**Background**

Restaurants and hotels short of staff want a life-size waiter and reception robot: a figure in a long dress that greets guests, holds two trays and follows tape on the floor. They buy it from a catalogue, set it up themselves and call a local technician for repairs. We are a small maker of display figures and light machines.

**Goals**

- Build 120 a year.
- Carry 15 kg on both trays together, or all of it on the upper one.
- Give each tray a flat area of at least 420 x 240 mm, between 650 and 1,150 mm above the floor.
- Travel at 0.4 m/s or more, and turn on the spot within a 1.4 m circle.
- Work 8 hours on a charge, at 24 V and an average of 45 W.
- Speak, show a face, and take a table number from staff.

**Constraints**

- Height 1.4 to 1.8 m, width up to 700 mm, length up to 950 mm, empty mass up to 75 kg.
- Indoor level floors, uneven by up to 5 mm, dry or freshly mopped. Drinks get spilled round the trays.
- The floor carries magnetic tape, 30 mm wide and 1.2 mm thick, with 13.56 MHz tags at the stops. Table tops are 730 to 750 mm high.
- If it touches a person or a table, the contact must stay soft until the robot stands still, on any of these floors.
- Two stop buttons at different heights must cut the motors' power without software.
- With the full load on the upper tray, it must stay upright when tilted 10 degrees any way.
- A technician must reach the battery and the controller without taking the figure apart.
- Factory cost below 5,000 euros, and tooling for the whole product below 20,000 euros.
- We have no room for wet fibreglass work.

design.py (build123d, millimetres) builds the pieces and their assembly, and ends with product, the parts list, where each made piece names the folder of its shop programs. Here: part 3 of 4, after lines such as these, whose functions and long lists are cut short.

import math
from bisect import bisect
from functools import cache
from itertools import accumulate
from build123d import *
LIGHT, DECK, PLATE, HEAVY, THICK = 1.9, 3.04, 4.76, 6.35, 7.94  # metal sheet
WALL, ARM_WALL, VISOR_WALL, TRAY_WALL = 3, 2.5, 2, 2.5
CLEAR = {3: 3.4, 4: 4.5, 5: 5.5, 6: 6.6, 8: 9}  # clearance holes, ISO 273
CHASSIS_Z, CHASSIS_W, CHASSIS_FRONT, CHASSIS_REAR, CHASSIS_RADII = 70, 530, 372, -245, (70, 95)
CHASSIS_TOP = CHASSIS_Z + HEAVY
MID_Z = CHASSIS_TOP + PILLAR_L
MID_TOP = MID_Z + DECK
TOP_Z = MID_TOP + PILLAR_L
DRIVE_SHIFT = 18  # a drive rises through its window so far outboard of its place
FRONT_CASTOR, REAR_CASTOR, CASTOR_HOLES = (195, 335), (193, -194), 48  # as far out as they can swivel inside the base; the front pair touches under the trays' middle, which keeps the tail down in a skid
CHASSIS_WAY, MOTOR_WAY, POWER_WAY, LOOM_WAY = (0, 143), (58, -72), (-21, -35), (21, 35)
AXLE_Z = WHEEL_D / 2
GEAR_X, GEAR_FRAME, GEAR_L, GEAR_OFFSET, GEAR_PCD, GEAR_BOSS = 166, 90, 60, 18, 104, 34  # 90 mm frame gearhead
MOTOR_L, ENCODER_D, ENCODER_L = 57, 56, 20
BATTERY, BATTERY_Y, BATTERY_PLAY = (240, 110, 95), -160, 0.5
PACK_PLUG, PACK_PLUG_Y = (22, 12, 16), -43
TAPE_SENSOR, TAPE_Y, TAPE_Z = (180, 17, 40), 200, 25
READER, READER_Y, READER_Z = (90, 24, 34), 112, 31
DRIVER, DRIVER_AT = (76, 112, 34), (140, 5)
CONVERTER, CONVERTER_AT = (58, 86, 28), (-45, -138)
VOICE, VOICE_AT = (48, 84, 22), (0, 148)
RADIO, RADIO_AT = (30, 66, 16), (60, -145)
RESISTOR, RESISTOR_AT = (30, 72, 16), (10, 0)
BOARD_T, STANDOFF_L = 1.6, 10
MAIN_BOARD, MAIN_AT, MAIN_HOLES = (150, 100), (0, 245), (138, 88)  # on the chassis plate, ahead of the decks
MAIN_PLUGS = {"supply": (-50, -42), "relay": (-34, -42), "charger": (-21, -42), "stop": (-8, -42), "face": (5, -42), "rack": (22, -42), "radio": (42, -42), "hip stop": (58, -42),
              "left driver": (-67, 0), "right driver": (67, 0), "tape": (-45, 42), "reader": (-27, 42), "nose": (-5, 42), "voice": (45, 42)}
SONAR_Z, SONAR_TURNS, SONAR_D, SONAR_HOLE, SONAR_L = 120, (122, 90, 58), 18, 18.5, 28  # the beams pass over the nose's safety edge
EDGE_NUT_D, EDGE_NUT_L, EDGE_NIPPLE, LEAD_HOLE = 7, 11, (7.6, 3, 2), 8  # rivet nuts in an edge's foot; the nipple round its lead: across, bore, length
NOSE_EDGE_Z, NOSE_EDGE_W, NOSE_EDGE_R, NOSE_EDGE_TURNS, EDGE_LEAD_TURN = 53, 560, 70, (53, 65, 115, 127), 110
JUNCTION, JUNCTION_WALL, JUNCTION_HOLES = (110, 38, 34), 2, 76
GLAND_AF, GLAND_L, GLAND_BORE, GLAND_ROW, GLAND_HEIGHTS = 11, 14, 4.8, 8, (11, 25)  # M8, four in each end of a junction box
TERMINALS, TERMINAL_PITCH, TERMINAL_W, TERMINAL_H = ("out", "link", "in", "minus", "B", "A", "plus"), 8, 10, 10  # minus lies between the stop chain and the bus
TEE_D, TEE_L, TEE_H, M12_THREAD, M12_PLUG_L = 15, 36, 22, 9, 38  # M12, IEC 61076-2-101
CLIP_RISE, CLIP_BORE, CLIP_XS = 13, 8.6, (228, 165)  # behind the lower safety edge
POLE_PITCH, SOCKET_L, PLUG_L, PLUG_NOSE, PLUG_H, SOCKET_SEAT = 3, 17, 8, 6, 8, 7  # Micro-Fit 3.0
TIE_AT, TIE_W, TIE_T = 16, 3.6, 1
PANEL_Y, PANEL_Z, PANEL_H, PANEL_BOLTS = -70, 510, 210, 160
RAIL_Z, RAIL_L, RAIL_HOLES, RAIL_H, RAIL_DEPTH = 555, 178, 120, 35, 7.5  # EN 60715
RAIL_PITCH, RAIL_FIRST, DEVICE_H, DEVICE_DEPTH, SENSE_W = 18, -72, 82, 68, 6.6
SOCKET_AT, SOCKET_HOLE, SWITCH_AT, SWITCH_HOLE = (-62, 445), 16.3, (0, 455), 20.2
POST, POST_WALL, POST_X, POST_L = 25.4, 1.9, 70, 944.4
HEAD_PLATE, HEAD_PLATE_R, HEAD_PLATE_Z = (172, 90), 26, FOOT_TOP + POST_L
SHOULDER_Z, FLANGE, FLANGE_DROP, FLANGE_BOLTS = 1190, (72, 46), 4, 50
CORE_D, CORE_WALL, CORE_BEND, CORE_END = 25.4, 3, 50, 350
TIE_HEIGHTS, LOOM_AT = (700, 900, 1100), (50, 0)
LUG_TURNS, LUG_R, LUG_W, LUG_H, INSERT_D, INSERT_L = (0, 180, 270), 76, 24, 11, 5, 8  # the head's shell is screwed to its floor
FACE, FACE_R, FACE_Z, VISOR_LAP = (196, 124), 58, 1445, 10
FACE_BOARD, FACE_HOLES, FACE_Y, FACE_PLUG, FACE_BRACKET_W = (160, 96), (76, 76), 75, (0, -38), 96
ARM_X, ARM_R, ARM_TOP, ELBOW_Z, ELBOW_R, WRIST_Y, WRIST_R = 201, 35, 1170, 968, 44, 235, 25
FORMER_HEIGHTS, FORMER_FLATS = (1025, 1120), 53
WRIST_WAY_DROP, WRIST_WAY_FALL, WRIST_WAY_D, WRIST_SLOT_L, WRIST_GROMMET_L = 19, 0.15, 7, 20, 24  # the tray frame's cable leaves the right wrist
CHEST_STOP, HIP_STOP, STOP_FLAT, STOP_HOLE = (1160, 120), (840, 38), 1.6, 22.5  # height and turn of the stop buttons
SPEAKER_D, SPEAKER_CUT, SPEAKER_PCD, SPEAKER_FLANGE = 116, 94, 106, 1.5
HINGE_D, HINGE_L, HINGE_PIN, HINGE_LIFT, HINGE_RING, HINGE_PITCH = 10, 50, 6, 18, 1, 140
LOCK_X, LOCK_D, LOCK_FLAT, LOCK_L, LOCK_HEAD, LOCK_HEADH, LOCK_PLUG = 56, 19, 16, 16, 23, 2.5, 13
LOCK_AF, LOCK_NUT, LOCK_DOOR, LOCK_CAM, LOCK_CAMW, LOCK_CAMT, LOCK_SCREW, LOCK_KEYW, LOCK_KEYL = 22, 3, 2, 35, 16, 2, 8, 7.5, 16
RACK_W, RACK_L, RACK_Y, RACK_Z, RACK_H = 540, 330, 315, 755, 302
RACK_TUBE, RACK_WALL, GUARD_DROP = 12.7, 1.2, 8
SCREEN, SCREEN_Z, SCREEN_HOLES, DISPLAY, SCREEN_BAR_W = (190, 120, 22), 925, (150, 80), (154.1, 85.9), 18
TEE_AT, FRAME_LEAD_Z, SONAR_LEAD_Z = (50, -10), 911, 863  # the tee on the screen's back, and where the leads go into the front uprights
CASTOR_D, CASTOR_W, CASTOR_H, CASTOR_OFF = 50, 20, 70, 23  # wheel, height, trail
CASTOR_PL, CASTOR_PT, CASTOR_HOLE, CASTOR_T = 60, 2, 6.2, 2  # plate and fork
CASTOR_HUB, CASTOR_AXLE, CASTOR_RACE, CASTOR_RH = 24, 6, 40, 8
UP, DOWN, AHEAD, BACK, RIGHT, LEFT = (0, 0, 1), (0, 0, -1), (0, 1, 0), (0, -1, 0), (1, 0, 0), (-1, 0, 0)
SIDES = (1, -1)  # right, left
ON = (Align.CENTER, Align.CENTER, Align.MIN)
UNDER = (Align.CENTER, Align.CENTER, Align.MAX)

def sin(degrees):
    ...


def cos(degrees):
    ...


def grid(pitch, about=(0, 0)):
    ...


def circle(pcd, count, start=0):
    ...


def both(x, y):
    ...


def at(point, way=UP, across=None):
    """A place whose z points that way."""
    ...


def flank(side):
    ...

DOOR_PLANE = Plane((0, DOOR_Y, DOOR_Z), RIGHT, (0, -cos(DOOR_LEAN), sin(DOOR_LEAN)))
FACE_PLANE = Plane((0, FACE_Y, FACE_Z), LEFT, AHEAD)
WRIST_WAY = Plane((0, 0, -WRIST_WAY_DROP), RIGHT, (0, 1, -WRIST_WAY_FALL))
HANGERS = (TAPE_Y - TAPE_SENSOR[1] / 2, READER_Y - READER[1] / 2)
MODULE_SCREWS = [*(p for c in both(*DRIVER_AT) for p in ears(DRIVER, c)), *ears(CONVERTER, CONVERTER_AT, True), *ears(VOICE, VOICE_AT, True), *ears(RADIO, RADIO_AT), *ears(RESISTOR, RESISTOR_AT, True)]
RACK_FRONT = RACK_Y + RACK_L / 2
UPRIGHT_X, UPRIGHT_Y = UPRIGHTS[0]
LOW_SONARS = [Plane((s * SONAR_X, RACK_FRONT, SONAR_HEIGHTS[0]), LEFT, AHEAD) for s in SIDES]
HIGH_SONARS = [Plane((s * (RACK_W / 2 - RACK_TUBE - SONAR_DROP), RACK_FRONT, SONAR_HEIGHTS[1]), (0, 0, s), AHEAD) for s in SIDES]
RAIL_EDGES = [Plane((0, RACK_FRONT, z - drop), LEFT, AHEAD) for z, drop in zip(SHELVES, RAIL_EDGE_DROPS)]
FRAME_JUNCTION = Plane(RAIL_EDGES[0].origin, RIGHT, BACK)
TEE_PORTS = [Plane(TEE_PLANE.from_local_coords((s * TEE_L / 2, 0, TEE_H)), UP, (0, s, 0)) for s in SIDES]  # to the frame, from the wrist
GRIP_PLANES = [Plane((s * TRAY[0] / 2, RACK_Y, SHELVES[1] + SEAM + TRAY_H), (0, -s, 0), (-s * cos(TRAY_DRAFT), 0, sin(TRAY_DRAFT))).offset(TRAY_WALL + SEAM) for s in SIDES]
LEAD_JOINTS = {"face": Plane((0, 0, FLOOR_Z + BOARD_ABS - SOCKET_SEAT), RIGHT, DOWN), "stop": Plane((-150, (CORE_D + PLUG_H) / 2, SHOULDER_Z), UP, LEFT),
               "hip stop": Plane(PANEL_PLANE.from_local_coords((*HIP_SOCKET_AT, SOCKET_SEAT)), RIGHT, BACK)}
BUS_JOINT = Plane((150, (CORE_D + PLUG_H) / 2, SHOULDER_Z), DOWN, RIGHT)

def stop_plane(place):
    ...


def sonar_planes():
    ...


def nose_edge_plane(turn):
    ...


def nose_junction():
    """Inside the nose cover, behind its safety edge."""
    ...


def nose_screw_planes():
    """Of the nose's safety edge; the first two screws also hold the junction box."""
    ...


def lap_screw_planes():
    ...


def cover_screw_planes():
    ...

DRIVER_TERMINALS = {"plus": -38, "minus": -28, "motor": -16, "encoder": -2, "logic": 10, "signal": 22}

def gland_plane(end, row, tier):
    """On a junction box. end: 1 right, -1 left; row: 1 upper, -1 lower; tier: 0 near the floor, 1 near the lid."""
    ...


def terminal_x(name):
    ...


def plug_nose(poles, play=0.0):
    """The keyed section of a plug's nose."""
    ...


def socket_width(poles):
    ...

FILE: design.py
def make_socket(poles):
    wide = socket_width(poles)
    with BuildPart() as socket:
        Box(wide, PLUG_H, SOCKET_L, align=UNDER)
        extrude(plug_nose(poles, 0.2), amount=-PLUG_NOSE - 0.2, mode=Mode.SUBTRACT)
        with Locations((0, PLUG_H / 2, -1)):  # catch
            Box(2.4, 2, 2, align=UNDER)
        with Locations(*[(s * wide / 2, 0, -SOCKET_SEAT) for s in SIDES]):  # shoulders and snap tabs for a panel
            Box(3, 4, 1.5, align=ON)
            with Locations((0, 0, -LIGHT)):
                Box(1.2, 4, 2.5, align=UNDER)
    return socket.part


def make_plug(poles):
    with BuildPart() as plug:
        Box(POLE_PITCH * poles / 2 + 2, PLUG_H, PLUG_L, align=ON)
        extrude(plug_nose(poles), amount=-PLUG_NOSE)
        with BuildSketch(Plane.YZ):  # latch
            with Locations((PLUG_H / 2, 0)):
                Polygon((0, 4), (0, 2), (1.2, 2), (1.2, -3.1), (0.2, -3.1), (1.2, -5), (2.4, -5), (2.4, PLUG_L), (1.2, PLUG_L), (1.2, 4), align=None)
        extrude(amount=1.5, both=True)
    return plug.part


def make_speaker():
    with BuildPart() as speaker:
        Cylinder(SPEAKER_D / 2, SPEAKER_FLANGE, align=ON)
        with Locations(at((0, 0, 0), DOWN)):
            Cone(SPEAKER_CUT / 2 - 1, 26, 20, align=ON)
            Cylinder(30, 34, align=ON)
        with Locations(at((0, 0, SPEAKER_FLANGE), DOWN)):
            Cone(SPEAKER_CUT / 2 - 4, 13, 16, align=ON, mode=Mode.SUBTRACT)
        with Locations(*circle(SPEAKER_PCD, 4, 45)):
            Hole(2)
        with Locations((0, 36, -12)):  # terminals
            Box(16, 8, 6)
    return speaker.part


def make_rail():
    with BuildPart() as rail:
        with BuildSketch(Plane.YZ):
            Polygon((-17.5, 6.5), (-13.5, 6.5), (-13.5, 0), (13.5, 0), (13.5, 6.5), (17.5, 6.5), (17.5, 7.5), (12.5, 7.5), (12.5, 1), (-12.5, 1), (-12.5, 7.5), (-17.5, 7.5), align=None)
        extrude(amount=RAIL_L / 2, both=True)
        with Locations(*both(RAIL_HOLES / 2, 0)):
            Hole(CLEAR[4] / 2)
    return rail.part


def make_rail_device(depth, lever=False, width=RAIL_PITCH):  # its catches behind the rail's lips
    with BuildPart() as device:
        with Locations((0, 0, 4)):
            Box(width - 0.4, DEVICE_H, 40, align=ON)
            Box(width - 0.4, 45, depth - 4, align=ON)
            Box(width, RAIL_H - 1.4, RAIL_DEPTH - 4, align=ON, mode=Mode.SUBTRACT)
        with Locations((0, 0, RAIL_DEPTH)):
            Box(width, RAIL_H + 0.1, 1.05, align=UNDER, mode=Mode.SUBTRACT)
        if lever:
            with Locations((0, 6, depth)):
                Box(10, 8, 14)
    return device.part


def make_charging_socket():  # GX16
    with BuildPart() as socket:
        Cylinder(8, 11.5, align=ON)
        Cylinder(9.5, 2.5, align=UNDER)
        Cylinder(6.5, 12, align=UNDER)
        with Locations((0, 0, 11.5)):
            Hole(6.6, 9)
        with Locations(*circle(7.6, 3, 30)):
            Cylinder(1, 9, align=ON)
    return socket.part


def make_power_switch():
    with BuildPart() as switch:
        Cylinder(11.5, 2, align=ON)
        Cylinder(8.3, 5, align=ON)
        Cylinder(10, 14, align=UNDER)
        with Locations((0, 0, -LIGHT)):  # snap tabs
            Box(21.4, 6, 4, align=UNDER)
        with Locations((0, -3.5, 0), (0, 3.5, 0)):
            Box(4.8, 0.8, 22, align=UNDER)
    return switch.part


def make_screen_case():
    with BuildPart() as case:
        with BuildSketch():
            RectangleRounded(*SCREEN[:2], 8)
        extrude(amount=SCREEN[2])
        fillet(case.edges().group_by(Axis.Z)[-1], 3)
        with Locations((0, 0, SCREEN[2])):
            Box(*DISPLAY, 2, align=UNDER, mode=Mode.SUBTRACT)
        with Locations(*[at((*p, 0), DOWN) for p in grid(SCREEN_HOLES)]):
            Hole(2, 10)
        with Locations(TEE_AT):  # M12 socket
            Cylinder(6, M12_THREAD, align=UNDER)
    return case.part


def make_screen_glass():
    with BuildPart() as glass:
        with Locations((0, 0, SCREEN[2] - 2)):
            Box(*DISPLAY, 1.5, align=ON)
    return glass.part


def make_tube_plug():
    with BuildPart() as plug:
        with BuildSketch():
            RectangleRounded(RACK_TUBE, RACK_TUBE, 1.5 * RACK_WALL)
        extrude(amount=2.5)
        bore = RACK_TUBE - 2 * RACK_WALL
        Box(bore - 2, bore - 2, 10, align=UNDER)
        with BuildSketch(*[Plane.XY.offset(-z) for z in (3, 6, 9)]):  # ribs, as the tube bends them
            RectangleRounded(bore + 0.08, bore + 0.08, 1)
        extrude(amount=1)
    return plug.part


def make_tube_bush():  # the leads leave a front upright through it, and the tube drains
    with BuildPart() as bush:
        add(make_tube_plug())
        Box(CLIP_BORE + 1.2, CLIP_BORE + 1.2, 10, align=UNDER)
        Hole(CLIP_BORE / 2)
    return bush.part


def make_cable_tie():  # round the right post and the loom
    with BuildPart() as tie:
        with BuildSketch():
            with Locations((-7, 0)):
                RectangleRounded(POST + 16.4, POST + 2.4, 1.5 * POST_WALL + 1.2)
                RectangleRounded(POST + 14, POST, 1.5 * POST_WALL, mode=Mode.SUBTRACT)
            with Locations((0, -POST / 2 - 3.5)):
                Rectangle(6, 5)
        extrude(amount=4.8)
    return tie.part


def make_core_tie(poles):  # round a connector's socket and an arm's core
    with BuildPart() as tie:
        for grow, mode in ((TIE_T, Mode.ADD), (0, Mode.SUBTRACT)):
            with BuildSketch(Plane.XY.offset(-TIE_AT)):
                with Locations((0, -(PLUG_H + CORE_D) / 2)):
                    Circle(CORE_D / 2 + grow)
                    Rectangle(socket_width(poles) + 2 * grow, CORE_D / 2 + PLUG_H + grow, align=(Align.CENTER, Align.MIN))
            extrude(amount=TIE_W, mode=mode)
    return tie.part


def hinge_helper(side):
    """Half the barrel of a weld-on bullet hinge, lying on z = 0; side -1 is the lower half."""
    long = (HINGE_L - HINGE_RING) / 2
    with BuildPart() as half:
        with Locations(Location((0, side * (HINGE_L - long) / 2, HINGE_D / 2), (90, 0, 0))):
            Cylinder(HINGE_D / 2, long)
        fillet(half.edges().filter_by(GeomType.CIRCLE).sort_by(lambda e: side * e.center().Y)[-1], HINGE_D * 0.36)
    return half.part


def make_hinge_lower_half():
    with BuildPart() as half:
        add(hinge_helper(-1))
        with Locations(Location((0, (HINGE_LIFT - HINGE_RING) / 2, HINGE_D / 2), (90, 0, 0))):
            Cylinder(HINGE_PIN / 2, HINGE_LIFT + HINGE_RING)
        chamfer(half.edges().filter_by(GeomType.CIRCLE).sort_by(Axis.Y)[-1], HINGE_PIN * 0.15)
    return half.part


def make_hinge_upper_half():
    with BuildPart() as half:
        add(hinge_helper(1))
        with Locations(Location((0, HINGE_LIFT / 2, HINGE_D / 2), (90, 0, 0))):
            Cylinder(HINGE_PIN / 2 + 0.1, HINGE_LIFT + 2, mode=Mode.SUBTRACT)
    return half.part


def make_hinge_ring():
    with BuildPart() as ring:
        with Locations(Location((0, 0, HINGE_D / 2), (90, 0, 0))):
            Cylinder(HINGE_D / 2, HINGE_RING - 0.04)
            Cylinder(HINGE_PIN / 2 + 0.1, HINGE_RING, mode=Mode.SUBTRACT)
    return ring.part


def make_lock_barrel():
    with BuildPart() as barrel:
        Cylinder(LOCK_D / 2, LOCK_L, align=UNDER)
        Box(LOCK_D, LOCK_FLAT, 2 * LOCK_L, mode=Mode.INTERSECT)
        Cylinder(LOCK_HEAD / 2, LOCK_HEADH, align=ON)
        chamfer(barrel.edges().group_by(Axis.Z)[-1], 0.4 * LOCK_HEADH)
        Cylinder(LOCK_PLUG / 2 + 0.05, 3 * LOCK_L, mode=Mode.SUBTRACT)
    return barrel.part


def make_lock_plug():  # with its cam and the cam's screw
    root = -LOCK_L - 0.2
    with BuildPart() as plug:
        with Locations((0, 0, LOCK_HEADH)):
            Cylinder(LOCK_PLUG / 2, LOCK_HEADH - root, align=UNDER)
            Box(2.3, LOCK_KEYW + 0.3, 2 * LOCK_KEYL + 1, mode=Mode.SUBTRACT)  # keyway
        with BuildSketch(Plane.XY.offset(root - LOCK_CAMT)):
            Circle(LOCK_CAMW / 2)
            Rectangle(LOCK_CAM, LOCK_CAMW, align=(Align.MIN, Align.CENTER))
        extrude(amount=LOCK_CAMT)
        fillet(plug.edges().filter_by(Axis.Z).group_by(Axis.X)[-1], 3)
        with BuildSketch(Plane.XY.offset(root - 5.5)):
            RegularPolygon(LOCK_SCREW / 2, 6, major_radius=False)
        extrude(amount=5.5 - LOCK_CAMT)
    return plug.part


def make_lock_nut():
    with BuildPart() as nut:
        with BuildSketch(Plane.XY.offset(-LOCK_DOOR - LOCK_NUT)):
            RegularPolygon(LOCK_AF / 2, 6, major_radius=False)
            Circle(LOCK_D / 2 + 0.05, mode=Mode.SUBTRACT)
        extrude(amount=LOCK_NUT)
    return nut.part


def make_castor_plate():
    with BuildPart() as plate:
        with Locations((0, 0, -CASTOR_PT / 2)):
            Box(CASTOR_PL, CASTOR_PL, CASTOR_PT)
        fillet(plate.edges().filter_by(Axis.Z), 2.5 * CASTOR_PT)
        with GridLocations(CASTOR_HOLES, CASTOR_HOLES, 2, 2):
            Hole(CASTOR_HOLE / 2)
        with Locations((0, 0, -CASTOR_PT)):  # upper ball race
            Cone(0.36 * CASTOR_RACE, 0.46 * CASTOR_RACE, 0.45 * CASTOR_RH, rotation=(180, 0, 0), align=(Align.CENTER, Align.CENTER, Align.MIN))
        floor = CASTOR_PT + CASTOR_RH + CASTOR_T
        Cylinder(CASTOR_AXLE / 2 + 1, floor + 0.2, align=UNDER)  # king pin, riveted under the fork
        with Locations((0, 0, -floor - 0.2)):
            Cone(0.8 * CASTOR_AXLE + 1, 0.6 * CASTOR_AXLE, 0.3 * CASTOR_AXLE, rotation=(180, 0, 0), align=(Align.CENTER, Align.CENTER, Align.MIN))
    return plate.part


def make_castor_fork():
    top, axle = -CASTOR_PT - CASTOR_RH, CASTOR_D / 2 - CASTOR_H
    with BuildPart() as fork:
        with BuildSketch(Plane.YZ):  # bent sheet: a crown and two legs
            with Locations((0, top - CASTOR_H)):
                RectangleRounded(CASTOR_HUB + 2 * CASTOR_T, 2 * CASTOR_H, 2.5 * CASTOR_T)
                RectangleRounded(CASTOR_HUB, 2 * CASTOR_H - 2 * CASTOR_T, 1.5 * CASTOR_T, mode=Mode.SUBTRACT)
        extrude(amount=2 * CASTOR_D, both=True)
        with BuildSketch(Plane.XZ):  # outline from the side
            with Locations((-CASTOR_OFF, axle)):
                Circle(1.3 * CASTOR_AXLE)
            with Locations((0, top - CASTOR_RH / 2)):
                Rectangle(CASTOR_RACE, CASTOR_RH)
            make_hull()
        extrude(amount=CASTOR_D, both=True, mode=Mode.INTERSECT)
        with Locations((0, 0, top)):  # lower ball race
            Cone(CASTOR_RACE / 2, 0.46 * CASTOR_RACE, 0.5 * CASTOR_RH, align=(Align.CENTER, Align.CENTER, Align.MIN))
        with Locations((0, 0, top)):
            Cylinder(CASTOR_AXLE / 2 + 1.1, 3 * CASTOR_RH, mode=Mode.SUBTRACT)
        with Locations(Location((-CASTOR_OFF, 0, axle), (90, 0, 0))):
            Cylinder(CASTOR_AXLE / 2, CASTOR_HUB + 2 * CASTOR_T + 1.6 * CASTOR_AXLE)
        for side in (-1, 1):  # bolt head and nut
            with BuildSketch(Plane((-CASTOR_OFF, side * (CASTOR_HUB / 2 + CASTOR_T), axle), (1, 0, 0), (0, side, 0))):
                RegularPolygon(0.8 * CASTOR_AXLE, 6, major_radius=False)
            extrude(amount=0.65 * CASTOR_AXLE)
    return fork.part

def make_castor_wheel():
    with BuildPart() as wheel:
        with Locations(Location((-CASTOR_OFF, 0, CASTOR_D / 2 - CASTOR_H), (90, 0, 0))):
            Cylinder(CASTOR_D / 2, CASTOR_W)
        fillet(wheel.edges().filter_by(GeomType.CIRCLE), 0.16 * CASTOR_W)
        for side in (-1, 1):
            with Locations(Location((-CASTOR_OFF, side * CASTOR_W / 2, CASTOR_D / 2 - CASTOR_H), (90, 0, 0))):
                Cylinder(0.38 * CASTOR_D, 0.06 * CASTOR_W, mode=Mode.SUBTRACT)  # the rim lies in from the tread
                Cylinder(0.33 * CASTOR_D, 0.6 * CASTOR_W, mode=Mode.SUBTRACT)
        with Locations(Location((-CASTOR_OFF, 0, CASTOR_D / 2 - CASTOR_H), (90, 0, 0))):
            Cylinder(0.9 * CASTOR_AXLE + 2, CASTOR_HUB - 0.4)
            Cylinder(CASTOR_AXLE / 2 + 0.1, 2 * CASTOR_HUB, mode=Mode.SUBTRACT)
    return wheel.part


def make_stop_body():  # collar and barrel of a 22 mm stop button
    with BuildPart() as body:
        Cylinder(14.75, 11, align=ON)
        fillet(body.edges().group_by(Axis.Z)[-1], 1.2)
        Cylinder(11, 47, align=UNDER)
        with Locations((0, 0, 11)):
            Hole(9.15, 6)
    return body.part


def make_stop_contacts():
    with BuildPart() as contacts:
        with Locations((0, 0, -13)):
            Box(29.5, 29.5, 6, align=UNDER)
            Box(26, 38, 35, align=UNDER)
        Cylinder(11, 47, align=UNDER, mode=Mode.SUBTRACT)
    return contacts.part


def make_stop_head():
    with BuildPart() as head:
        with Locations((0, 0, 39)):
            Cylinder(20, 19, align=UNDER)
            fillet(head.edges().group_by(Axis.Z)[-1], 9.5)
            Cylinder(9, 29, align=UNDER)
    return head.part


# ======== Cables

def cable(d, colour, *stops):
    """stops: (x, y, z, direction), and the body if it isn't the first."""
    return {"d": d, "finish": f"{colour} plastic", "through": [[s[4] if len(s) > 4 else "body", [round(v, 1) for v in s[:3]], [round(v, 3) for v in Vector(s[3]).normalized()]] for s in stops]}


def through(way, z, lane=(0, 0), going=UP):
    """Two stops that lead a cable straight through the grommet of the plate whose underside is at z."""
    return [(way[0] + lane[0], way[1] + lane[1], z + h, going) for h in (-6, 10)[::going[2]]]


def plug(name, going=DOWN):
    return MAIN_AT[0] + MAIN_PLUGS[name][0], MAIN_AT[1] + MAIN_PLUGS[name][1], CHASSIS_TOP + STANDOFF_L + BOARD_T, going


def driver_terminal(side, name):
    return side * (DRIVER_AT[0] - DRIVER[0] / 2 - 4), DRIVER_AT[1] + side * DRIVER_TERMINALS[name], MID_TOP + 16, DOWN


def rail_x(device):
    return RAIL_FIRST + RAIL_PITCH * DEVICES.index(device) - (RAIL_PITCH - SENSE_W) / 2 * (device == "sense")


def rail_terminal(device, end, going, across=0, out=30):
    """end: 1 on top of the device, -1 under it."""
    return rail_x(device) + across, PANEL_Y - out, RAIL_Z + end * DEVICE_H / 2, going


def arch(a, b, z):
    """The crown of a loop between two stops."""
    return (a[0] + b[0]) / 2, (a[1] + b[1]) / 2, z, (b[0] - a[0], b[1] - a[1], 0)


def loop(d, colour, a, b, z):
    return cable(d, colour, a, arch(a, b, z), b)


def on_plane(plane, local, going=1):
    return *plane.from_local_coords(local), plane.z_dir * going


def inward(name, z):
    """From a plug of the main board: up, and back between the decks at height z."""
    x, y, *_ = start = plug(name, UP)
    return [start, (x, y, z - 25, UP), (x, y - 25, z, BACK)]


def into(joint, going=1):
    """Where a lead meets a connector's socket."""
    return on_plane(joint, (0, 0, -SOCKET_L), going)


def out_of(joint, across=0, going=1):
    """Where a lead meets a connector's plug."""
    return on_plane(joint, (across, 0, PLUG_L), going)


def landed(box, gland, cores, d, *stops):
    """A lead that goes through a gland of a junction box, and its cores from there to their terminals."""
    (end, row, _), port = gland, Plane(box.location * gland_plane(*gland).location)
    inside, z = on_plane(port, (0, 0, -JUNCTION_WALL), -1), JUNCTION_WALL + TERMINAL_H - 3
    return [cable(d, "black", *stops, on_plane(port, (0, 0, GLAND_L + 1), -1), inside),
            *(cable(1, CORE_COLOURS[name], inside, (*box.from_local_coords((terminal_x(name) + 5 * end, row * (TERMINAL_W / 2 + 5), z)), box.x_dir * -end),
                    (*box.from_local_coords((terminal_x(name), row * TERMINAL_W / 2, z)), box.y_dir * -row)) for name in cores)]


def tail(sonar):
    return on_plane(sonar, (0, 0, -SONAR_L), -1)


def nose_leads():
    """One lead from the main board to the junction box; the safety edge lies between its terminals in and out."""
    box, (left, middle, right), outlet = nose_junction(), sonar_planes(), nose_edge_plane(EDGE_LEAD_TURN)
    return [*landed(box, (1, -1, 1), (*BUS_CORES, "in", "out"), 4.5, plug("nose", UP), (-5, 285, 135, UP), (45, 285, 182, RIGHT), (116, 325, 120, (0.15, 0.6, -1)), (112, 362, 62, (-0.4, 0.5, -1))),
            *landed(box, (-1, 1, 0), BUS_CORES, 3.5, tail(left), (-145, 332, 100, (1, 0, -0.6)), (-105, 368, 70, (1, 1, -0.7))),
            *landed(box, (1, 1, 0), BUS_CORES, 3.5, tail(right), (150, 335, 102, (-1, 0.2, -0.8)), (118, 376, 72, (-1, 0.7, -0.6))),
            *landed(box, (-1, 1, 1), BUS_CORES, 3.5, tail(middle), (-24, 342, 108, (-1, 0, -0.2)), (-74, 344, 96, (-1, 0.1, -0.4)), (-90, 358, 75, (0, 0.7, -1))),
            *landed(box, (-1, -1, 1), ("in", "out"), 2.5, on_plane(outlet, (0, 0, 0), -1), on_plane(outlet, (0, 0, -2 * WALL), -1))]


def frame_leads():
    """Down the front uprights, and behind the lower safety edge to the junction box. The edges lie in series: in, upper edge, link, lower edge, out."""
    box, rear, (lower, upper) = FRAME_JUNCTION, RACK_FRONT - RACK_TUBE, RAIL_EDGES
    outlet = lambda edge: [on_plane(edge, (UPRIGHT_X, 0, z), -1) for z in (0, -EDGE_NIPPLE[2])]
    entry = lambda side, z: (side * UPRIGHT_X, rear + RACK_WALL / 2, z, (0, 1, -0.45))
    inside = lambda side, lane, *heights: [(side * (UPRIGHT_X + lane[0]), UPRIGHT_Y + lane[1], z, DOWN) for z in heights]
    bush = RACK_Z + 14, RACK_Z - 3
    clipped = lambda side, lane: [(side * x, RACK_FRONT - CLIP_RISE + lane[0], box.origin.Z + lane[1], (-side, 0, 0)) for x in (CLIP_XS[0] + 12, CLIP_XS[1] - 12)]
    runs = [*landed(box, (1, -1, 0), (*BUS_CORES, "in", "out"), 4.5, on_plane(TEE_PORTS[0], (0, 0, M12_PLUG_L)), (UPRIGHT_X, rear - 7, FRAME_LEAD_Z + 1.6, AHEAD), entry(1, FRAME_LEAD_Z),
                    *inside(1, (0, 2.7), FRAME_LEAD_Z - 13), *inside(1, (2.4, 2.4), SONAR_LEAD_Z, SONAR_LEAD_Z - 30), *inside(1, (1.8, 0), *bush), *clipped(1, (0, -1.8))),
            *landed(box, (-1, 1, 1), ("in", "link"), 2.5, *outlet(upper), *inside(-1, (0, -3.5), upper.origin.Z - 8), *inside(-1, (2.8, 2.8), SONAR_LEAD_Z + 20, SONAR_LEAD_Z - 30),
                    *inside(-1, (2, 0), *bush), *clipped(-1, (-2.4, -0.8))),
            *landed(box, (-1, -1, 0), ("link", "out"), 2.5, *outlet(lower), *clipped(-1, (1.4, -2)))]
    for side, high, low in zip(SIDES, HIGH_SONARS, LOW_SONARS):
        start = tail(high)
        runs += landed(box, (side, 1, 0), BUS_CORES, 3.5, start, ((start[0] + side * UPRIGHT_X) / 2, start[1] - 11.7, start[2], (side, 0, 0)), (side * UPRIGHT_X, *start[1:3], AHEAD), entry(side, SONAR_LEAD_Z),
                       *inside(side, (-0.4, 0.6), SONAR_LEAD_Z - 10), *inside(side, (-2.3, 0), *bush), *clipped(side, (0, 2.3)))
        runs += landed(box, (side, -1, 1), BUS_CORES, 3.5, tail(low), (side * 124, 434, 674, (-0.6 * side, 0, 1)))
    return runs


BUS_CORES = ("plus", "A", "B", "minus")
CORE_COLOURS = dict(zip(TERMINALS, ("grey", "white", "yellow", "black", "blue", "green", "red")))
DEVICES = ("diode", "charge fuse", "fuse", "breaker", "logic fuse", "plus", "limiter", "relay", "minus", "sense")


# Supply rails and what hangs on them:
#   24 V: lithium pack, 20 Ah, 30 A at most, with its own protection -> 20 A fuse -> 16 A breaker -> plus block; the return is the minus block.
#   24 V motors: plus block -> inrush limiter -> make contact of the 20 A relay -> two drivers, 8 A peak each (1.5 mm2) -> three phases to each motor, 3.8 A rated; Hall sensors and encoder return to the driver.
#   Braking: the relay's break contact lays 4.7 ohm across the drivers' supply, which brakes both motors through the bridges' diodes, with the logic on or off.
#   24 V logic: plus block -> 5 A fuse -> power switch -> converter, 3 A, and from its input terminal the logic supply of both drivers (0.75 mm2).
#   Charging, 5 A: socket -> blocking diode -> 6 A fuse -> plus block, so that its pins are dead without the charger; the third pin goes to the main board.
#   12 V, 5 A: converter -> main board -> tape sensor, RFID reader, screen and seven ultrasonic sensors (RS-485), voice module and its two speakers, face board, relay coil.
#   5 V, 0.2 A: regulator on the main board -> controller, stop latches, radio, the drivers' PWM, direction, brake and speed lines.
#   Stop chain, 0.1 A: 12 V -> feed switch and 0.3 A fuse on the main board -> upper edge -> lower edge -> the nose's edge -> hip button -> chest button -> relay coil. Any of them drops the relay, and
#   clears two latches on the main board: one keeps the relay off until the controller starts anew, the other pulls both brake lines low. The buttons come last, in leads that hold no supply core,
#   so no short in the edges' leads bridges them. Before each trip the controller opens the feed: a chain that stays live is shorted to the supply, and the robot doesn't start.
#   Motor supply sensing, to find a welded contact: make contact -> 1.5 mm2 link -> 47k in a terminal on the rail -> main board. A short on that thin core draws 0.6 mA.
#   Bus: one lead to the junction box in the nose, and one through the right arm and the screen's tee to the junction box under the lower tray. Each sensor has its own lead from its box.
#   The main board's plugs are keyed by series (JST VH, XH and PH) and pole count: no lead fits a socket that is wired differently.
#   Head, chest, skirt, right arm and tray frame each have a connector with slack to reach it. The nose cover's lead lets it come 150 forward, to its plug and those of the speakers.
def harness():
    power, loom = [(0, 0), *circle(16.4, 8, 22.5)], [*circle(14, 6), (0, 0)]
    pack = lambda x: (x, BATTERY_Y + PACK_PLUG_Y, CHASSIS_TOP + BATTERY[2] + PACK_PLUG[2], UP)
    converter = lambda x, going: (CONVERTER_AT[0] + x, CONVERTER_AT[1] + 12, MID_TOP + CONVERTER[2], going)
    voice = lambda x, going: (VOICE_AT[0] + x, VOICE_AT[1] - 10, MID_TOP + VOICE[2], going)
    resistor = lambda x, going: (RESISTOR_AT[0] + x, RESISTOR_AT[1], MID_TOP + RESISTOR[2], going)
    switch = lambda z, going: (SWITCH_AT[0], PANEL_Y + 22, SWITCH_AT[1] + z, going)
    socket = lambda x, z, going: (SOCKET_AT[0] + x, PANEL_Y + LIGHT + 12, SOCKET_AT[1] + z, going)
    contacts = lambda place, side: on_plane(stop_plane(place), (0, 15 * side, -48))
    to_loom = lambda name, k: [*inward(name, z := 254 + 1.3 * loom[k][1]), (LOOM_WAY[0] + loom[k][0], LOOM_WAY[1] + 35, z, BACK), *through(LOOM_WAY, TOP_Z, loom[k])]
    mast = lambda k, y: [(LOOM_WAY[0] + 8 + loom[k][0], 22 + loom[k][1], 450, UP), *[(LOOM_AT[0], LOOM_AT[1] + y, z, UP) for z in (640, *TIE_HEIGHTS[:2], TIE_HEIGHTS[2] + 6)]]
    below = lambda stop: (stop[0], stop[1], 410, stop[3])
    link = lambda a, b, end, reach=13, out=28, across=(0, 0): loop(3, "red", rail_terminal(a, end, (0, 0, end), across[0], out), rail_terminal(b, end, (0, 0, -end), across[1], out), RAIL_Z + end * (DEVICE_H / 2 + reach))
    runs = [
        # Pack, rail and charging socket
        cable(4, "red", pack(-4), (4, -170, 222, (0.2, 1, 0.3)), (0, -95, 236, (-0.4, 1, 0.1)), *through(POWER_WAY, TOP_Z, power[6]), below(end := rail_terminal("fuse", -1, UP)), end),
        cable(4, "black", pack(4), (12, -170, 222, (0.2, 1, 0.3)), (8, -95, 236, (-0.4, 1, 0.1)), *through(POWER_WAY, TOP_Z, power[7]), below(end := rail_terminal("minus", -1, UP, -4, 38)), end),
        link("fuse", "breaker", 1, across=(-3, 3)), link("breaker", "plus", -1, 24, 39), link("plus", "logic fuse", -1, out=20, across=(3, -3)), link("plus", "limiter", 1, across=(-3, 3)),
        link("limiter", "relay", -1, out=39, across=(-3, 3)), link("diode", "charge fuse", -1, across=(-3, 3)), link("charge fuse", "plus", 1, 30, 39),
        cable(3, "red", socket(-3, 2, AHEAD), (-68, -38, 470, UP), (-72, -42, 605, UP), (-72, -64, 630, BACK), rail_terminal("diode", 1, DOWN, 0, 15)),
        cable(3, "black", socket(3, 2, AHEAD), (-55, -38, 470, UP), (0, -46, 545, (1, 0, 1)), (70, -42, 605, (0.2, 0, 1)), (72, -64, 630, BACK), rail_terminal("minus", 1, DOWN, 0, 15)),
        cable(3, "grey", *to_loom("charger", 3), (-20, 10, 370, (-1, -0.6, 1)), (-58, -36, 420, (-0.2, -0.2, 1)), socket(0, -3, BACK)),
        cable(3.5, "grey", *to_loom("relay", 4), (36, -20, 372, (0.3, -1, 0.4)), below(end := rail_terminal("relay", -1, UP, -5, 12)), end),
        link("relay", "sense", 1, 16, 34), cable(1.5, "grey", *to_loom("relay", 6), (46, -24, 378, (0.5, -1, 0.3)), below(end := rail_terminal("sense", -1, UP, 0, 12)), end),
        cable(3, "red", start := rail_terminal("relay", -1, DOWN, 5, 12), below(start), *through(POWER_WAY, TOP_Z, power[0], DOWN), resistor(-18, DOWN)),
        cable(3, "black", resistor(18, UP), (62, -6, 216, (1, -0.4, 0)), driver_terminal(1, "minus")),
        # Logic supply
        cable(2.5, "red", rail_terminal("logic fuse", 1, UP, 0, 15), (0, -62, 630, AHEAD), (0, -32, 590, DOWN), (4, -28, 485, DOWN), switch(3.5, BACK)),
        cable(2.5, "red", switch(-3.5, AHEAD), (0, -28, 425, DOWN), *through(POWER_WAY, TOP_Z, power[4], DOWN), (-50, -85, 256, (-1, -2, 0)), converter(-20, DOWN)),
        cable(2.5, "black", start := rail_terminal("minus", -1, DOWN, -4, 24), below(start), *through(POWER_WAY, TOP_Z, power[5], DOWN), (-38, -90, 246, (-1, -2, 0)), converter(-12, DOWN)),
        cable(2.5, "red", converter(-24, UP), (10, -112, 266, (1, 0.3, 0)), (80, -35, 264, (1, 2, 0)), driver_terminal(1, "logic")),
        cable(2.5, "red", converter(-28, UP), (-76, -70, 262, (-0.1, 1, 0)), driver_terminal(-1, "logic")),
        cable(4, "grey", *inward("supply", 208), (-50, 110, 208, BACK), (-34, -20, 212, BACK), (-29, -104, 230, BACK), converter(16, DOWN)),
        cable(3.5, "grey", *inward("radio", 218), (46, 110, 212, BACK), (40, -20, 208, BACK), (44, -108, 214, (0.3, -1, 0)), (RADIO_AT[0] - 5, RADIO_AT[1] + 12, MID_TOP + RADIO[2], DOWN)),
        cable(4, "grey", plug("voice", UP), (40, 262, 170, (-0.1, -0.8, 1)), (32, 203, 224, (-0.1, -1, 0.4)), (12, 158, 228, (-1, -1.5, -0.2)), voice(0, DOWN)),
        cable(4, "black", (62, HANGERS[0], TAPE_Z + 14, BACK), (34, 150, 39, (-1, -0.3, 0)), *through(CHASSIS_WAY, CHASSIS_Z, (5, 1)), (-14, 203, 125, (-0.1, 1, 0.2)), (-26, 245, 135, (-0.5, 1, 0)), plug("tape")),
        cable(4, "black", (-5, READER_Y + READER[1] / 2, READER_Z + 10, AHEAD), *through(CHASSIS_WAY, CHASSIS_Z, (-5, 1)), (-27, 203, 112, (-0.1, 1, 0.2)), (-27, 255, 118, AHEAD), plug("reader")),
        *nose_leads(),
        # Stop buttons and face
        cable(3.5, "yellow", *to_loom("stop", 2), *mast(2, 7), (30, 22, 1146, (-1, 0.6, 0)), (5, 45, 1105, DOWN), (-20, 45, 1080, LEFT), (-100, 34, 1125, (-0.4, 0, 1)), (-114, 24, 1172, (-0.3, -0.3, 1)),
              into(LEAD_JOINTS["stop"])),
        *(cable(2, "yellow", out_of(LEAD_JOINTS["stop"], s), (-168, 26, SHOULDER_Z + 1.5 * s, AHEAD), (-152, 34, SHOULDER_Z + 1.5 * s, RIGHT), (-90, 46, 1190 + 3 * s, (1, 0, 0)), (-56, 50, 1146 + 14 * s, (-0.1, 1, -0.8)),
                contacts(CHEST_STOP, s)) for s in SIDES),
        cable(3.5, "yellow", *to_loom("hip stop", 0), (32, 5, 385, (0, -0.5, 1)), into(LEAD_JOINTS["hip stop"])),
        *(cable(2, "yellow", out_of(LEAD_JOINTS["hip stop"], s), (45, -135 + 2 * s, 415, (1, -0.5, -0.4)), (115, -135 + 2 * s, 415, (1, 0.4, 0.3)), (165 - 2 * s, -60, 490, (0.1, 1, 1)),
                (128 - 2 * s, 30 + 3 * s, 700, (-0.3, 0.2, 1)), (78, 42, 810 + 15 * s, (0.2, 0.2, 1)), contacts(HIP_STOP, s)) for s in SIDES),
        cable(3.5, "grey", *to_loom("face", 5), *mast(5, -7), (35, -40, 1150, (-1, -1, 0)), (10, -55, 1110, DOWN), (-12, -55, 1088, LEFT), (-34, -50, 1115, UP), (-12, -26, SHOULDER_Z, (0.3, 0.2, 1)),
              (0, -2, HEAD_PLATE_Z, UP), out_of(LEAD_JOINTS["face"], going=-1)),
        cable(3.5, "grey", into(LEAD_JOINTS["face"], -1), (0, 35, FACE_Z - 60, (0, 1, 1.5)), on_plane(FACE_PLANE, (*FACE_PLUG, STANDOFF_L))),
        # Tray frame, six cores: supply, bus and the edges' loop. The arm's lead is laid in with its plugs on, before the shells are closed
        cable(5, "black", *to_loom("rack", 1), *mast(1, 0), (54, 20, 1140, (0.2, 1, 0.3)), (75, 62, 1150, (1, 0.3, 0.3)), (108, 36, 1168, (0.5, -1, 0.6)), into(BUS_JOINT)),
        cable(5, "black", out_of(BUS_JOINT), (176, 19, 1188, (1, 0.1, -0.3)), (198, 21, 1158, DOWN),
              *[(ARM_X, 20, z, DOWN) for z in (FORMER_HEIGHTS[1] + 10, ELBOW_Z + ELBOW_R)], (ARM_X, ELBOW_R, ELBOW_Z + 20, AHEAD), (ARM_X + 13, 88, ELBOW_Z + 13, (0.2, 1, -0.2)),
              (ARM_X + 18, 128, ELBOW_Z, (0, 1, -0.3)), (ARM_X + 13, 170, ELBOW_Z - 13, (-0.2, 1, -0.2)), *[(ARM_X, WRIST_Y + y, ELBOW_Z - WRIST_WAY_DROP - WRIST_WAY_FALL * y, WRIST_WAY.z_dir) for y in (-18, 22)],
              on_plane(TEE_PORTS[1], (0, 0, M12_PLUG_L), -1)),
        *frame_leads(),
    ]
    for side, hand, lanes in ((1, "right", (1, 8)), (-1, "left", (2, 3))):
        way, arm, motor_z = (side * MOTOR_WAY[0], MOTOR_WAY[1]), f"{hand} swing arm", AXLE_Z + GEAR_OFFSET
        for d, name, start, lane in ((6, "motor", (side * (GEAR_X - GEAR_L - MOTOR_L / 2), -9, motor_z + GEAR_FRAME / 2, BACK, arm), (side * 4, 0)),
                                     (4.5, "encoder", (side * (GEAR_X - GEAR_L - MOTOR_L - ENCODER_L / 2), -ENCODER_D / 2, motor_z, BACK, arm), (-side * 5, 0))):
            runs.append(cable(d, "black", start, *(up := through(way, MID_Z, lane)), arch(up[1], end := driver_terminal(side, name), 256 - 4 * d), end))
        for colour, name, start, lane in (("red", "plus", rail_terminal("relay", -1, DOWN, 4 * side, 26), lanes[0]), ("black", "minus", rail_terminal("minus", -1, DOWN, 4, 22 + 7 * side), lanes[1])):
            end = driver_terminal(side, name)
            runs.append(cable(3, colour, start, below(start), *(down := through(POWER_WAY, TOP_Z, power[lane], DOWN)), arch(down[1], end, 252 if name == "plus" else 246), end))
        runs.append(cable(4, "grey", *inward(f"{hand} driver", 204), (side * 67, 80, 208, BACK), (side * 84, 20 + 22 * side, 218, (side, -1, 0)), driver_terminal(side, "signal")))
        runs.append(cable(3.5, "white", voice(22 * side, UP), (side * 70, 150, 232, (side, 0.2, 0)), (side * 160, 140, 228, (side, -0.7, 0)), (side * 200, 75, 222, (side, -2, -0.2)), (side * 222, 14, 200, (side, -1, -0.6)),
                          (*flank(side).from_local_coords((0, 36, -15)), (side, 0, -0.2))))
    return runs


# ======== The order of assembly

def copies(piece, count, first=1):
    return [f"{piece}-{k}" for k in range(first, first + count)]


POSTS = ["Right front upright-1", "Frame upright-1", "Left front upright-1", "Frame upright-2"]  # in the order of UPRIGHTS


def put(names, way=None, travel=30, **more):
    return {"put": [names] if isinstance(names, str) else names, **({"from": [round(v, 4) for v in way], "travel": travel} if way else {}), **more}


def group(name, *steps):
    return {"group": name, "steps": list(steps)}


def drive_steps(k, side, hand):
    out, inward, one = (side, 0, 0), (-side, 0, 0), lambda *names: [f"{n}-{k}" for n in names]
    return [
        group(f"{hand} drive", put(f"{hand.capitalize()} swing arm-1"), put(one("Pivot tube"), inward, 20), put(f"Pivot bush-{2 * k - 1}", out), put(f"Pivot bush-{2 * k}", inward),
              put(one("Gearhead", "Drive motor", "Motor encoder", "Output shaft"), inward, 60), put(copies("Gearhead screw, thread lock", 4, 4 * k - 3), out), put(one("Shaft key"), UP, 10), put(one("Wheel hub"), out, 50),
              put(one("Hub washer"), out), put(one("Hub screw, thread lock"), out), put(one("Wheel centre", "Drive wheel"), out, 60), put(copies("Wheel screw, thread lock", 4, 4 * k - 3), out, 40), put(f"Rubber buffer-{k + 2}", UP),
              put(one("Pivot support"), UP, 60), put(one("Pivot pin"), out, 100), put(one("Pin clip"), DOWN, 40)),
        put(f"@{hand} drive", path=[[side * DRIVE_SHIFT, 0, 0], [0, 0, -160]]), put(copies("Support screw, thread lock", 4, 4 * k - 3), DOWN, 60)]


def arm_steps(k, side, hand):
    out, Hand = (side, 0, 0), hand.capitalize()
    grommet = [put("Wrist grommet-1", -WRIST_WAY.z_dir, 45)] if side > 0 else []
    kind = "Bus" if side > 0 else "Lead"
    connector = put(connector_pair(kind, k), out, 80), put(f"{kind} tie-1", in_place="tied")
    return [
        group(f"{hand} shell", put(f"Arm shell A-{k}"), put([f"Arm back rib-{k}", f"Arm front rib-{k}"], LEFT, 45)),
        group(f"{hand} arm", put(f"{Hand} arm core-1"), put(copies("Crush sleeve", 2, 2 * k - 1), UP, 40), put(f"Arm flange-{k}", (-side, 0, 0)), put(copies("Arm former", 2, 2 * k - 1), BACK, 50),
              put(f"{Hand} hand-1", AHEAD, 140), *grommet, *(put(name, path=[[s * 48, 0, 0], [0, 0, -300]]) for name, s in zip((f"@{hand} shell", f"Arm shell B-{k}"), SIDES))),
        put(f"@{hand} arm", out, 120), put(copies("Shoulder screw, thread lock", 2, 2 * k - 1), out, 160), *connector, put(f"{Hand} shoulder cap-1", out, 150)]


def connector_pair(kind, k):
    return [f"{kind} socket-{k}", f"{kind} plug-{k}"]


def stop_steps(k, place):
    out = stop_plane(place).z_dir
    return [put([f"Stop button body-{k}", f"Stop button head-{k}"], out, 70), put(f"Stop button nut-{k}", -out, 50), put(f"Stop button contacts-{k}", -out, 50)]


def sonar_steps(planes, first):
    return [step for k, plane in enumerate(planes, first) for step in (put(f"Ultrasonic sensor-{k}", plane.z_dir, 45), put(f"Sensor nut-{k}", -plane.z_dir, 40))]


def edge_screw_steps(count, first, way):
    return [put(copies(name, count, first), way, 45) for name in ("Edge spring washer", "Edge screw")]


def assembly_order():
    door, inside = DOOR_PLANE.z_dir, -DOOR_PLANE.z_dir
    return [
        put("Chassis plate-1"), put("Chassis grommet-1", UP),
        *(put([f"Castor {part}-{k}" for part in ("plate", "fork", "wheel")], DOWN) for k in range(1, 5)), put(copies("Castor screw, thread lock", 16), DOWN, 80),
        *(group(name, put(f"Sensor hanger-{k}"), put(f"{piece}-1", AHEAD), put(copies("Sensor spring washer", 2, 2 * k - 1), BACK), put(copies("Sensor screw", 2, 2 * k - 1), BACK))
          for k, name, piece in ((1, "tape", "Tape sensor"), (2, "reader", "RFID reader"))),
        put("@tape", DOWN, 70), put("@reader", DOWN, 70), put(copies("Hanger screw, thread lock", 4), DOWN, 70),
        put(copies("Rubber buffer", 2), UP),
        *(step for k, plane in enumerate(cover_screw_planes(), 1) for step in (group(f"bracket {k}", put(f"Cover bracket-{k}"), put(f"Bracket nut-{k}", -plane.z_dir, 10)), put(f"@bracket {k}", UP))),
        put(copies("Bracket screw, thread lock", 8), UP, 50),
        put(copies("Tilt foot", 6), DOWN, 60), put(copies("Tilt foot screw, thread lock", 12), DOWN, 80),
        *drive_steps(1, 1, "right"), *drive_steps(2, -1, "left"),
        put(copies("Battery angle", 2), UP, 100), put(copies("Angle screw, thread lock", 2), UP, 100),
        group("strap", put("Battery strap-1"), put("Battery pad-1", DOWN, 110)), put("@strap", UP, 120), put(copies("Strap screw, thread lock", 2), UP, 120),
        put(copies("Standoff", 4), UP, 50), put("Main board-1", UP, 50), put(copies("Board screw", 4), UP, 50),
        put(copies("Pillar", 8), UP, 120), put(copies("Pillar nut", 8), DOWN, 70), put(copies("Wheel spring", 2), UP, 90),
        group("middle deck", put("Middle deck-1"), put(copies("Module nut", len(MODULE_SCREWS)), DOWN), put(copies("Deck grommet", 2), UP), put(copies("Spring guide", 2), DOWN), put(copies("Guide screw", 2), UP),
              put([*copies("Motor driver", 2), "Converter-1", "Voice module-1", "Radio receiver-1", "Brake resistor-1"], UP, 50),
              *(put(copies(name, len(MODULE_SCREWS)), UP, 50) for name in ("Module spring washer", "Module screw"))),
        put("@middle deck", UP, 80), put(copies("Pillar", 8, 9), UP, 60),
        group("top deck", put("Top deck-1"), put(copies("Deck grommet", 2, 3), UP), put(copies("Hem nut", 2), LEFT), put(copies("Hem nut", 2, 3), RIGHT)),
        put("@top deck", UP, 40), put(copies("Deck screw, thread lock", 4), UP, 40),
        group("mast", put("Mast foot-1"), put(copies("Mast post", 2), UP), put("Crossbar-1", AHEAD, 40), put(copies("Mast gusset", 4), UP, 20), put("Shoulder plate-1", RIGHT), put("Shoulder plate-2", LEFT), put("Mast top-1", UP),
              put(copies("Shoulder dowel", 2), RIGHT), put(copies("Shoulder dowel", 2, 3), LEFT)),
        put("@mast", UP), put(copies("Mast screw, thread lock", 4), UP, 40),
        group("panel", put("Switch panel-1"), put("Device rail-1", BACK), put(copies("Rail screw", 2), BACK), put(copies("Rail nut", 2), AHEAD),
              put(["Charge diode-1", "Fuse holder-1", "Logic fuse holder-1", "Inrush limiter-1", "Terminal block-2"], BACK), put(["Charge fuse holder-1", "Circuit breaker-1", "Terminal block-1", "Motor relay-1", "Sense terminal-1"], BACK, 80),
              put("Charging socket-1", AHEAD), put("Socket nut-1", BACK), put("Power switch-1", BACK, 40),
              put(connector_pair("Lead", 3), BACK)),  # its plug comes with the skirt, and is pushed in through the door
        put("@panel", BACK, 120), put(copies("Panel bolt", 2), RIGHT, 50), put(copies("Panel bolt", 2, 3), LEFT, 50), put(copies("Panel nut", 2), LEFT), put(copies("Panel nut", 2, 3), RIGHT),
        put("Battery-1", BACK, 160), put(copies("Battery angle", 2, 3), BACK), put(copies("Angle screw, thread lock", 2, 3), UP, 100),
        put(copies("Cable tie", 3), in_place="tied"),  # the chassis is wired now; the leads up the mast end in sockets, the head's in a plug
        group("door", put("Door frame-1"), put("Door-1", door), *(put([f"Hinge pin half-{k}", f"Hinge ring-{k}", f"Hinge door half-{k}"], door) for k in (1, 2)),
              put("Lock barrel-1", door, 40), put("Lock nut-1", inside)),
        group("hem", put("Hem ring-1"), put(copies("Hem pad", 2), DOWN), put(copies("Hem bracket", 2), DOWN), put(copies("Hem spring washer", 4, 5), UP), put(copies("Ring screw", 4), UP)),
        group("skirt front", put("Skirt front-1"), *stop_steps(2, HIP_STOP)),
        # The skirt is bonded and painted on the bench, its rim and the hem ring standing on one table
        group("skirt", put("Skirt back-1"), put("@door", door, 50), put(copies("Frame screw", 6), door), put(copies("Frame washer", 6), inside), put(copies("Frame nut", 6), inside),
              put("Lock keeper-1", inside), put("Lock plug-1", inside),  # the plug comes in its barrel, and only its cam is screwed on now
              put("Skirt strip-1", LEFT), put("Skirt strip-2", RIGHT), put("@hem", AHEAD, 220), put("@skirt front", AHEAD, 300)),
        put("@skirt", UP, 1000), *(put(copies(name, 2, first), way) for first, way in ((1, RIGHT), (3, LEFT)) for name in ("Hem spring washer", "Hem screw")),
        *(group(f"lap {k}", put(f"Lap plate-{k}"), put(copies("Lap insert", 2, 2 * k - 1), flank(side).z_dir)) for k, side in enumerate(SIDES, 1)),
        group("base", put("Base cover-1"), *(step for k, side in enumerate(SIDES, 1) for out in [flank(side).z_dir] for step in (
            put(f"@lap {k}", -out), put(f"Speaker-{k}", out, 50), put(f"Speaker bezel-{k}", out), put(copies("Speaker screw", 4, 4 * k - 3), -out, 45), put(f"Speaker grille-{k}", out)))),
        group("nose", put("Nose cover-1"), *sonar_steps(sonar_planes(), 1), put(["Nose edge foot-1", "Nose safety edge-1"], AHEAD, 120), put("Junction box-2", BACK),
              *(step for k, plane in enumerate(nose_screw_planes(), 7) for step in edge_screw_steps(1, k, -plane.z_dir)), put("Junction lid-2", nose_junction().z_dir)),
        put("@base", path=[[0, 0, 2], [0, -380, 0]]), put("@nose", AHEAD, 330),
        *(put(f"{name}-{k}", plane.z_dir) for k, plane in enumerate(cover_screw_planes() + lap_screw_planes(), 1) for name in ("Cover spring washer", "Cover screw")),
        put("Hem seal-1", in_place="wound"),
        group("chest", put("Chest front-1"), *stop_steps(1, CHEST_STOP), put(["Waist collar-1", "Neck collar-1", *copies("Chest rib", 2)], BACK, 130), put("Chest back-1", BACK, 130), put("Neck plate-1", UP)),
        put("@chest", UP, 230), put("Neck spigot-1", UP), put(copies("Spigot spring washer", 3), UP, 50), put(copies("Spigot screw", 3), UP, 50),
        *arm_steps(1, 1, "right"), *arm_steps(2, -1, "left"),
        group("tray frame", put(POSTS[0]), put(["Frame rail-1", "Frame rail-3", "Long guard-1"], LEFT), put(POSTS[2], LEFT), put(copies("Side rail", 4) + copies("Short guard", 2), BACK),
              put(POSTS[1::2], BACK), put(["Frame rail-2", "Frame rail-4", "Long guard-2"], UP), put(copies("Tray bearer", 2) + copies("Shelf bar", 6) + copies("Edge bracket", 2) + copies("Edge tab", 2), DOWN),
              put(copies("Sensor tab", 2), AHEAD), put(copies("Screen bar", 2), LEFT),
              put(copies("Tube plug", 4), UP), put(copies("Tube plug", 2, 5) + copies("Tube bush", 2), DOWN), put(copies("Frame grommet", 3), BACK), *sonar_steps(LOW_SONARS + HIGH_SONARS, 4),
              *(put([f"Rail edge foot-{k}", f"Rail safety edge-{k}"], AHEAD) for k in (1, 2)), put(["Junction box-1", *copies("Lead clip", 4)], BACK), *edge_screw_steps(6, 1, BACK),
              put(["Touch screen-1", "Screen glass-1"], RIGHT), put(copies("Screen spring washer", 4), LEFT), put(copies("Screen screw", 4), LEFT), put("Bus tee-1", LEFT), put("Sealed plug-1", AHEAD, 12),
              put("Junction lid-1", BACK)),  # the leads' bare ends are fed down the uprights and landed before the lid goes on
        put(copies("Hand spacer", 4), UP), put("@tray frame", path=[[0, 0, 2], [0, 320, 0]]), put(copies("Hand washer", 4), DOWN), put(copies("Hand screw, nylon patch", 4), DOWN, 75),
        put("Sealed plug-2", BACK, 12),
        put("Tray-1", path=[[0, 0, 18], [0, 360, 0]]), group("upper tray", put("Tray-2"), *(put(f"Tray grip-{k}", plane.z_dir) for k, plane in enumerate(GRIP_PLANES, 1))), put("@upper tray", UP, 70),
        group("head shell", put("Head front-1"), put("Visor-1", BACK, 150), put("Head rib-1", BACK), put("Head back-1", BACK, 170), put("Ear-1", RIGHT), put("Ear-2", LEFT),
              *(put(f"Head lug-{k}", (-cos(turn), -sin(turn), 0), 25) for k, turn in enumerate(LUG_TURNS, 1)), put(copies("Lug insert", 3), DOWN)),
        group("face bracket", put("Face bracket-1"), put(copies("Face nut", 4), BACK), put(connector_pair("Lead", 1), DOWN)),  # its plug comes up the neck, and is pushed in as the head goes on
        group("head", put("Neck-1"), put("Head floor-1", UP), put("@face bracket", UP), put(copies("Neck spring washer", 3), UP), put(copies("Neck screw", 3), UP),
              put(copies("Standoff", 4, 5), AHEAD), put("Face board-1", AHEAD), put(copies("Board screw", 4, 5), AHEAD),
              put("@head shell", path=[[0, 12, 12], [0, 50, 0], [0, 0, 230]]), put(copies("Lug spring washer", 3), DOWN), put(copies("Lug screw", 3), DOWN)),
        put("@head", UP, 40), *(put(f"Head screw, thread lock-{k}", (x, y, 0), 40) for k, (x, y) in enumerate(circle(2, 3, 60), 1)),
        put("Scarf-1", in_place="tied"), put("Sash-1", in_place="tied"), put("Sash fringe-1", LEFT)]  # the sash comes with its fringe; it is draped, and pinned at the hip

def joins():
    pairs = lambda how, *lists: [[a, b, how] for a, b in lists]
    each = lambda how, names, other: [[name, other, how] for name in names]
    under_trays = copies("Shelf bar", 4), copies("Shelf bar", 2, 5) + copies("Tray bearer", 2)
    return [
        # MIG fillets on the mast, swing arms and arm cores; TIG on the tray frame and the hinges
        *pairs("weld", ("Pivot tube-1", "Right swing arm-1"), ("Pivot tube-2", "Left swing arm-1"), ("Arm flange-1", "Right arm core-1"), ("Arm flange-2", "Left arm core-1")),
        *each("weld", copies("Crush sleeve", 2), "Right arm core-1"), *each("weld", copies("Crush sleeve", 2, 3), "Left arm core-1"),
        *(j for k in (1, 2) for j in each("weld", ["Mast foot-1", "Crossbar-1", "Mast top-1", f"Shoulder plate-{k}", *copies("Mast gusset", 2, 2 * k - 1)], f"Mast post-{k}")), *each("weld", copies("Mast gusset", 4), "Mast foot-1"),
        *(j for k in (1, 2) for j in each("weld", POSTS[k - 1::2], f"Long guard-{k}") + each("weld", POSTS[2 * k - 2:2 * k], f"Short guard-{k}") + each("weld", POSTS[:2], f"Screen bar-{k}")
          + pairs("weld", (f"Sensor tab-{k}", POSTS[2 * k - 2]), (f"Edge bracket-{k}", "Frame rail-1"), (f"Edge tab-{k}", "Frame rail-3"))),
        *(j for k in range(4) for j in each("weld", [*POSTS[k % 2::2], *under_trays[k // 2]], f"Frame rail-{k + 1}") + each("weld", POSTS[k % 2 * 2:k % 2 * 2 + 2], f"Side rail-{k + 1}")),
        *each("weld", copies("Hinge pin half", 2), "Door frame-1"), *each("weld", copies("Hinge door half", 2), "Door-1"),
        *(j for k in (1, 2) for j in each("press", copies("Pivot bush", 2, 2 * k - 1), f"Pivot tube-{k}") + each("press", copies("Shoulder dowel", 2, 2 * k - 1), f"Shoulder plate-{k}")),
        *pairs("press", *zip(copies("Tube plug", 6) + copies("Tube bush", 2), POSTS + POSTS[1::2] + POSTS[::2])),
        *each("press", copies("Module nut", len(MODULE_SCREWS)), "Middle deck-1"), *each("press", copies("Hem nut", 4), "Top deck-1"), *each("press", copies("Face nut", 4), "Face bracket-1"),
        *pairs("press", *zip(copies("Bracket nut", 4), copies("Cover bracket", 4))),
        *pairs("press", *zip(copies("Lug insert", 3), copies("Head lug", 3))), *([f"Lap insert-{k + 1}", f"Lap plate-{k // 2 + 1}", "press"] for k in range(4)),  # the knurled inserts are set hot
        *each("snap", ["Fuse holder-1", "Logic fuse holder-1", "Charge fuse holder-1", "Charge diode-1", "Circuit breaker-1", "Inrush limiter-1", "Motor relay-1", "Sense terminal-1", *copies("Terminal block", 2)], "Device rail-1"),
        *pairs("snap", ("Power switch-1", "Switch panel-1"), ("Lead socket-3", "Switch panel-1"), ("Lead socket-1", "Face bracket-1")),
        *(j for tie, *tied in (("Bus tie-1", "Right arm core-1", "Bus socket-1"), ("Lead tie-1", "Left arm core-1", "Lead socket-2")) for j in ([tie, name, "tie"] for name in tied)),
        # Methacrylate adhesive, on a backing strip or rib at every seam; each shell is painted once it is bonded.
        # The shoulder caps sit on silicone, which a blade parts to reach the arms' screws; the battery pad and the lead clips are self-adhesive.
        *pairs("glue", ("Skirt front-1", "Skirt back-1"), ("Chest front-1", "Chest back-1"), ("Head front-1", "Head back-1"), ("Visor-1", "Head front-1"), ("Wrist grommet-1", "Right hand-1"),
               ("Lock keeper-1", "Skirt back-1"), ("Head lug-3", "Head back-1"), ("Neck collar-1", "Neck plate-1"), ("Battery pad-1", "Battery strap-1")),
        *each("glue", copies("Tray grip", 2), "Tray-2"), *each("glue", copies("Lead clip", 4), "Rail edge foot-1"), *pairs("sew", ("Sash fringe-1", "Sash-1")),
        *pairs("rests", ("Hem seal-1", "Base cover-1"), ("Hem seal-1", "Nose cover-1")),  # squeezed between them and the hem
        *(j for half in ("front", "back") for j in each("glue", ["Hem ring-1", *copies("Skirt strip", 2)], f"Skirt {half}-1")
          + each("glue", ["Waist collar-1", "Neck collar-1", *copies("Chest rib", 2), "Neck plate-1", "Right shoulder cap-1", "Left shoulder cap-1"], f"Chest {half}-1")
          + each("glue", ["Head rib-1", "Head lug-1", "Head lug-2", "Ear-1", "Ear-2"], f"Head {half}-1")),
        *(j for k, hand in enumerate(("Right", "Left"), 1) for part in (f"Arm shell A-{k}", f"Arm shell B-{k}", f"{hand} arm core-1") for j in each("glue", [*copies("Arm former", 2, 2 * k - 1), f"{hand} hand-1"], part)),
        *(j for k in (1, 2) for half in "AB" for j in each("glue", [f"Arm back rib-{k}", f"Arm front rib-{k}"], f"Arm shell {half}-{k}")),
        *(j for k in (1, 2) for j in pairs("glue", (f"Arm shell A-{k}", f"Arm shell B-{k}"), (f"Speaker grille-{k}", f"Speaker bezel-{k}"), (f"Lap plate-{k}", "Base cover-1"))),
        *([f"Tray-{k}", bar, "rests"] for k, bars in enumerate(under_trays, 1) for bar in bars),
        *each("tie", copies("Cable tie", 3), "Mast post-1"), *pairs("rests", ("Scarf-1", "Neck plate-1"), *(("Sash-1", f"{shell} {half}-1") for shell in ("Chest", "Skirt") for half in ("front", "back")))]


# ======== What each piece is

def made(name, material, finish, **more):
    return {name: {"folder": name.lower().replace(" ", "_"), "material": material, "finish": finish, **more}}


def bought(name, what, material=None, finish=None, grams=None, **more):
    return {name: {"bought": what, **({"material": material, "finish": finish, "grams": grams} if material else {}), **more}}


def thread(male, d, pitch, start, end):
    return {"male": male, "d": d, "pitch": pitch, "from": list(start), "to": list(end)}
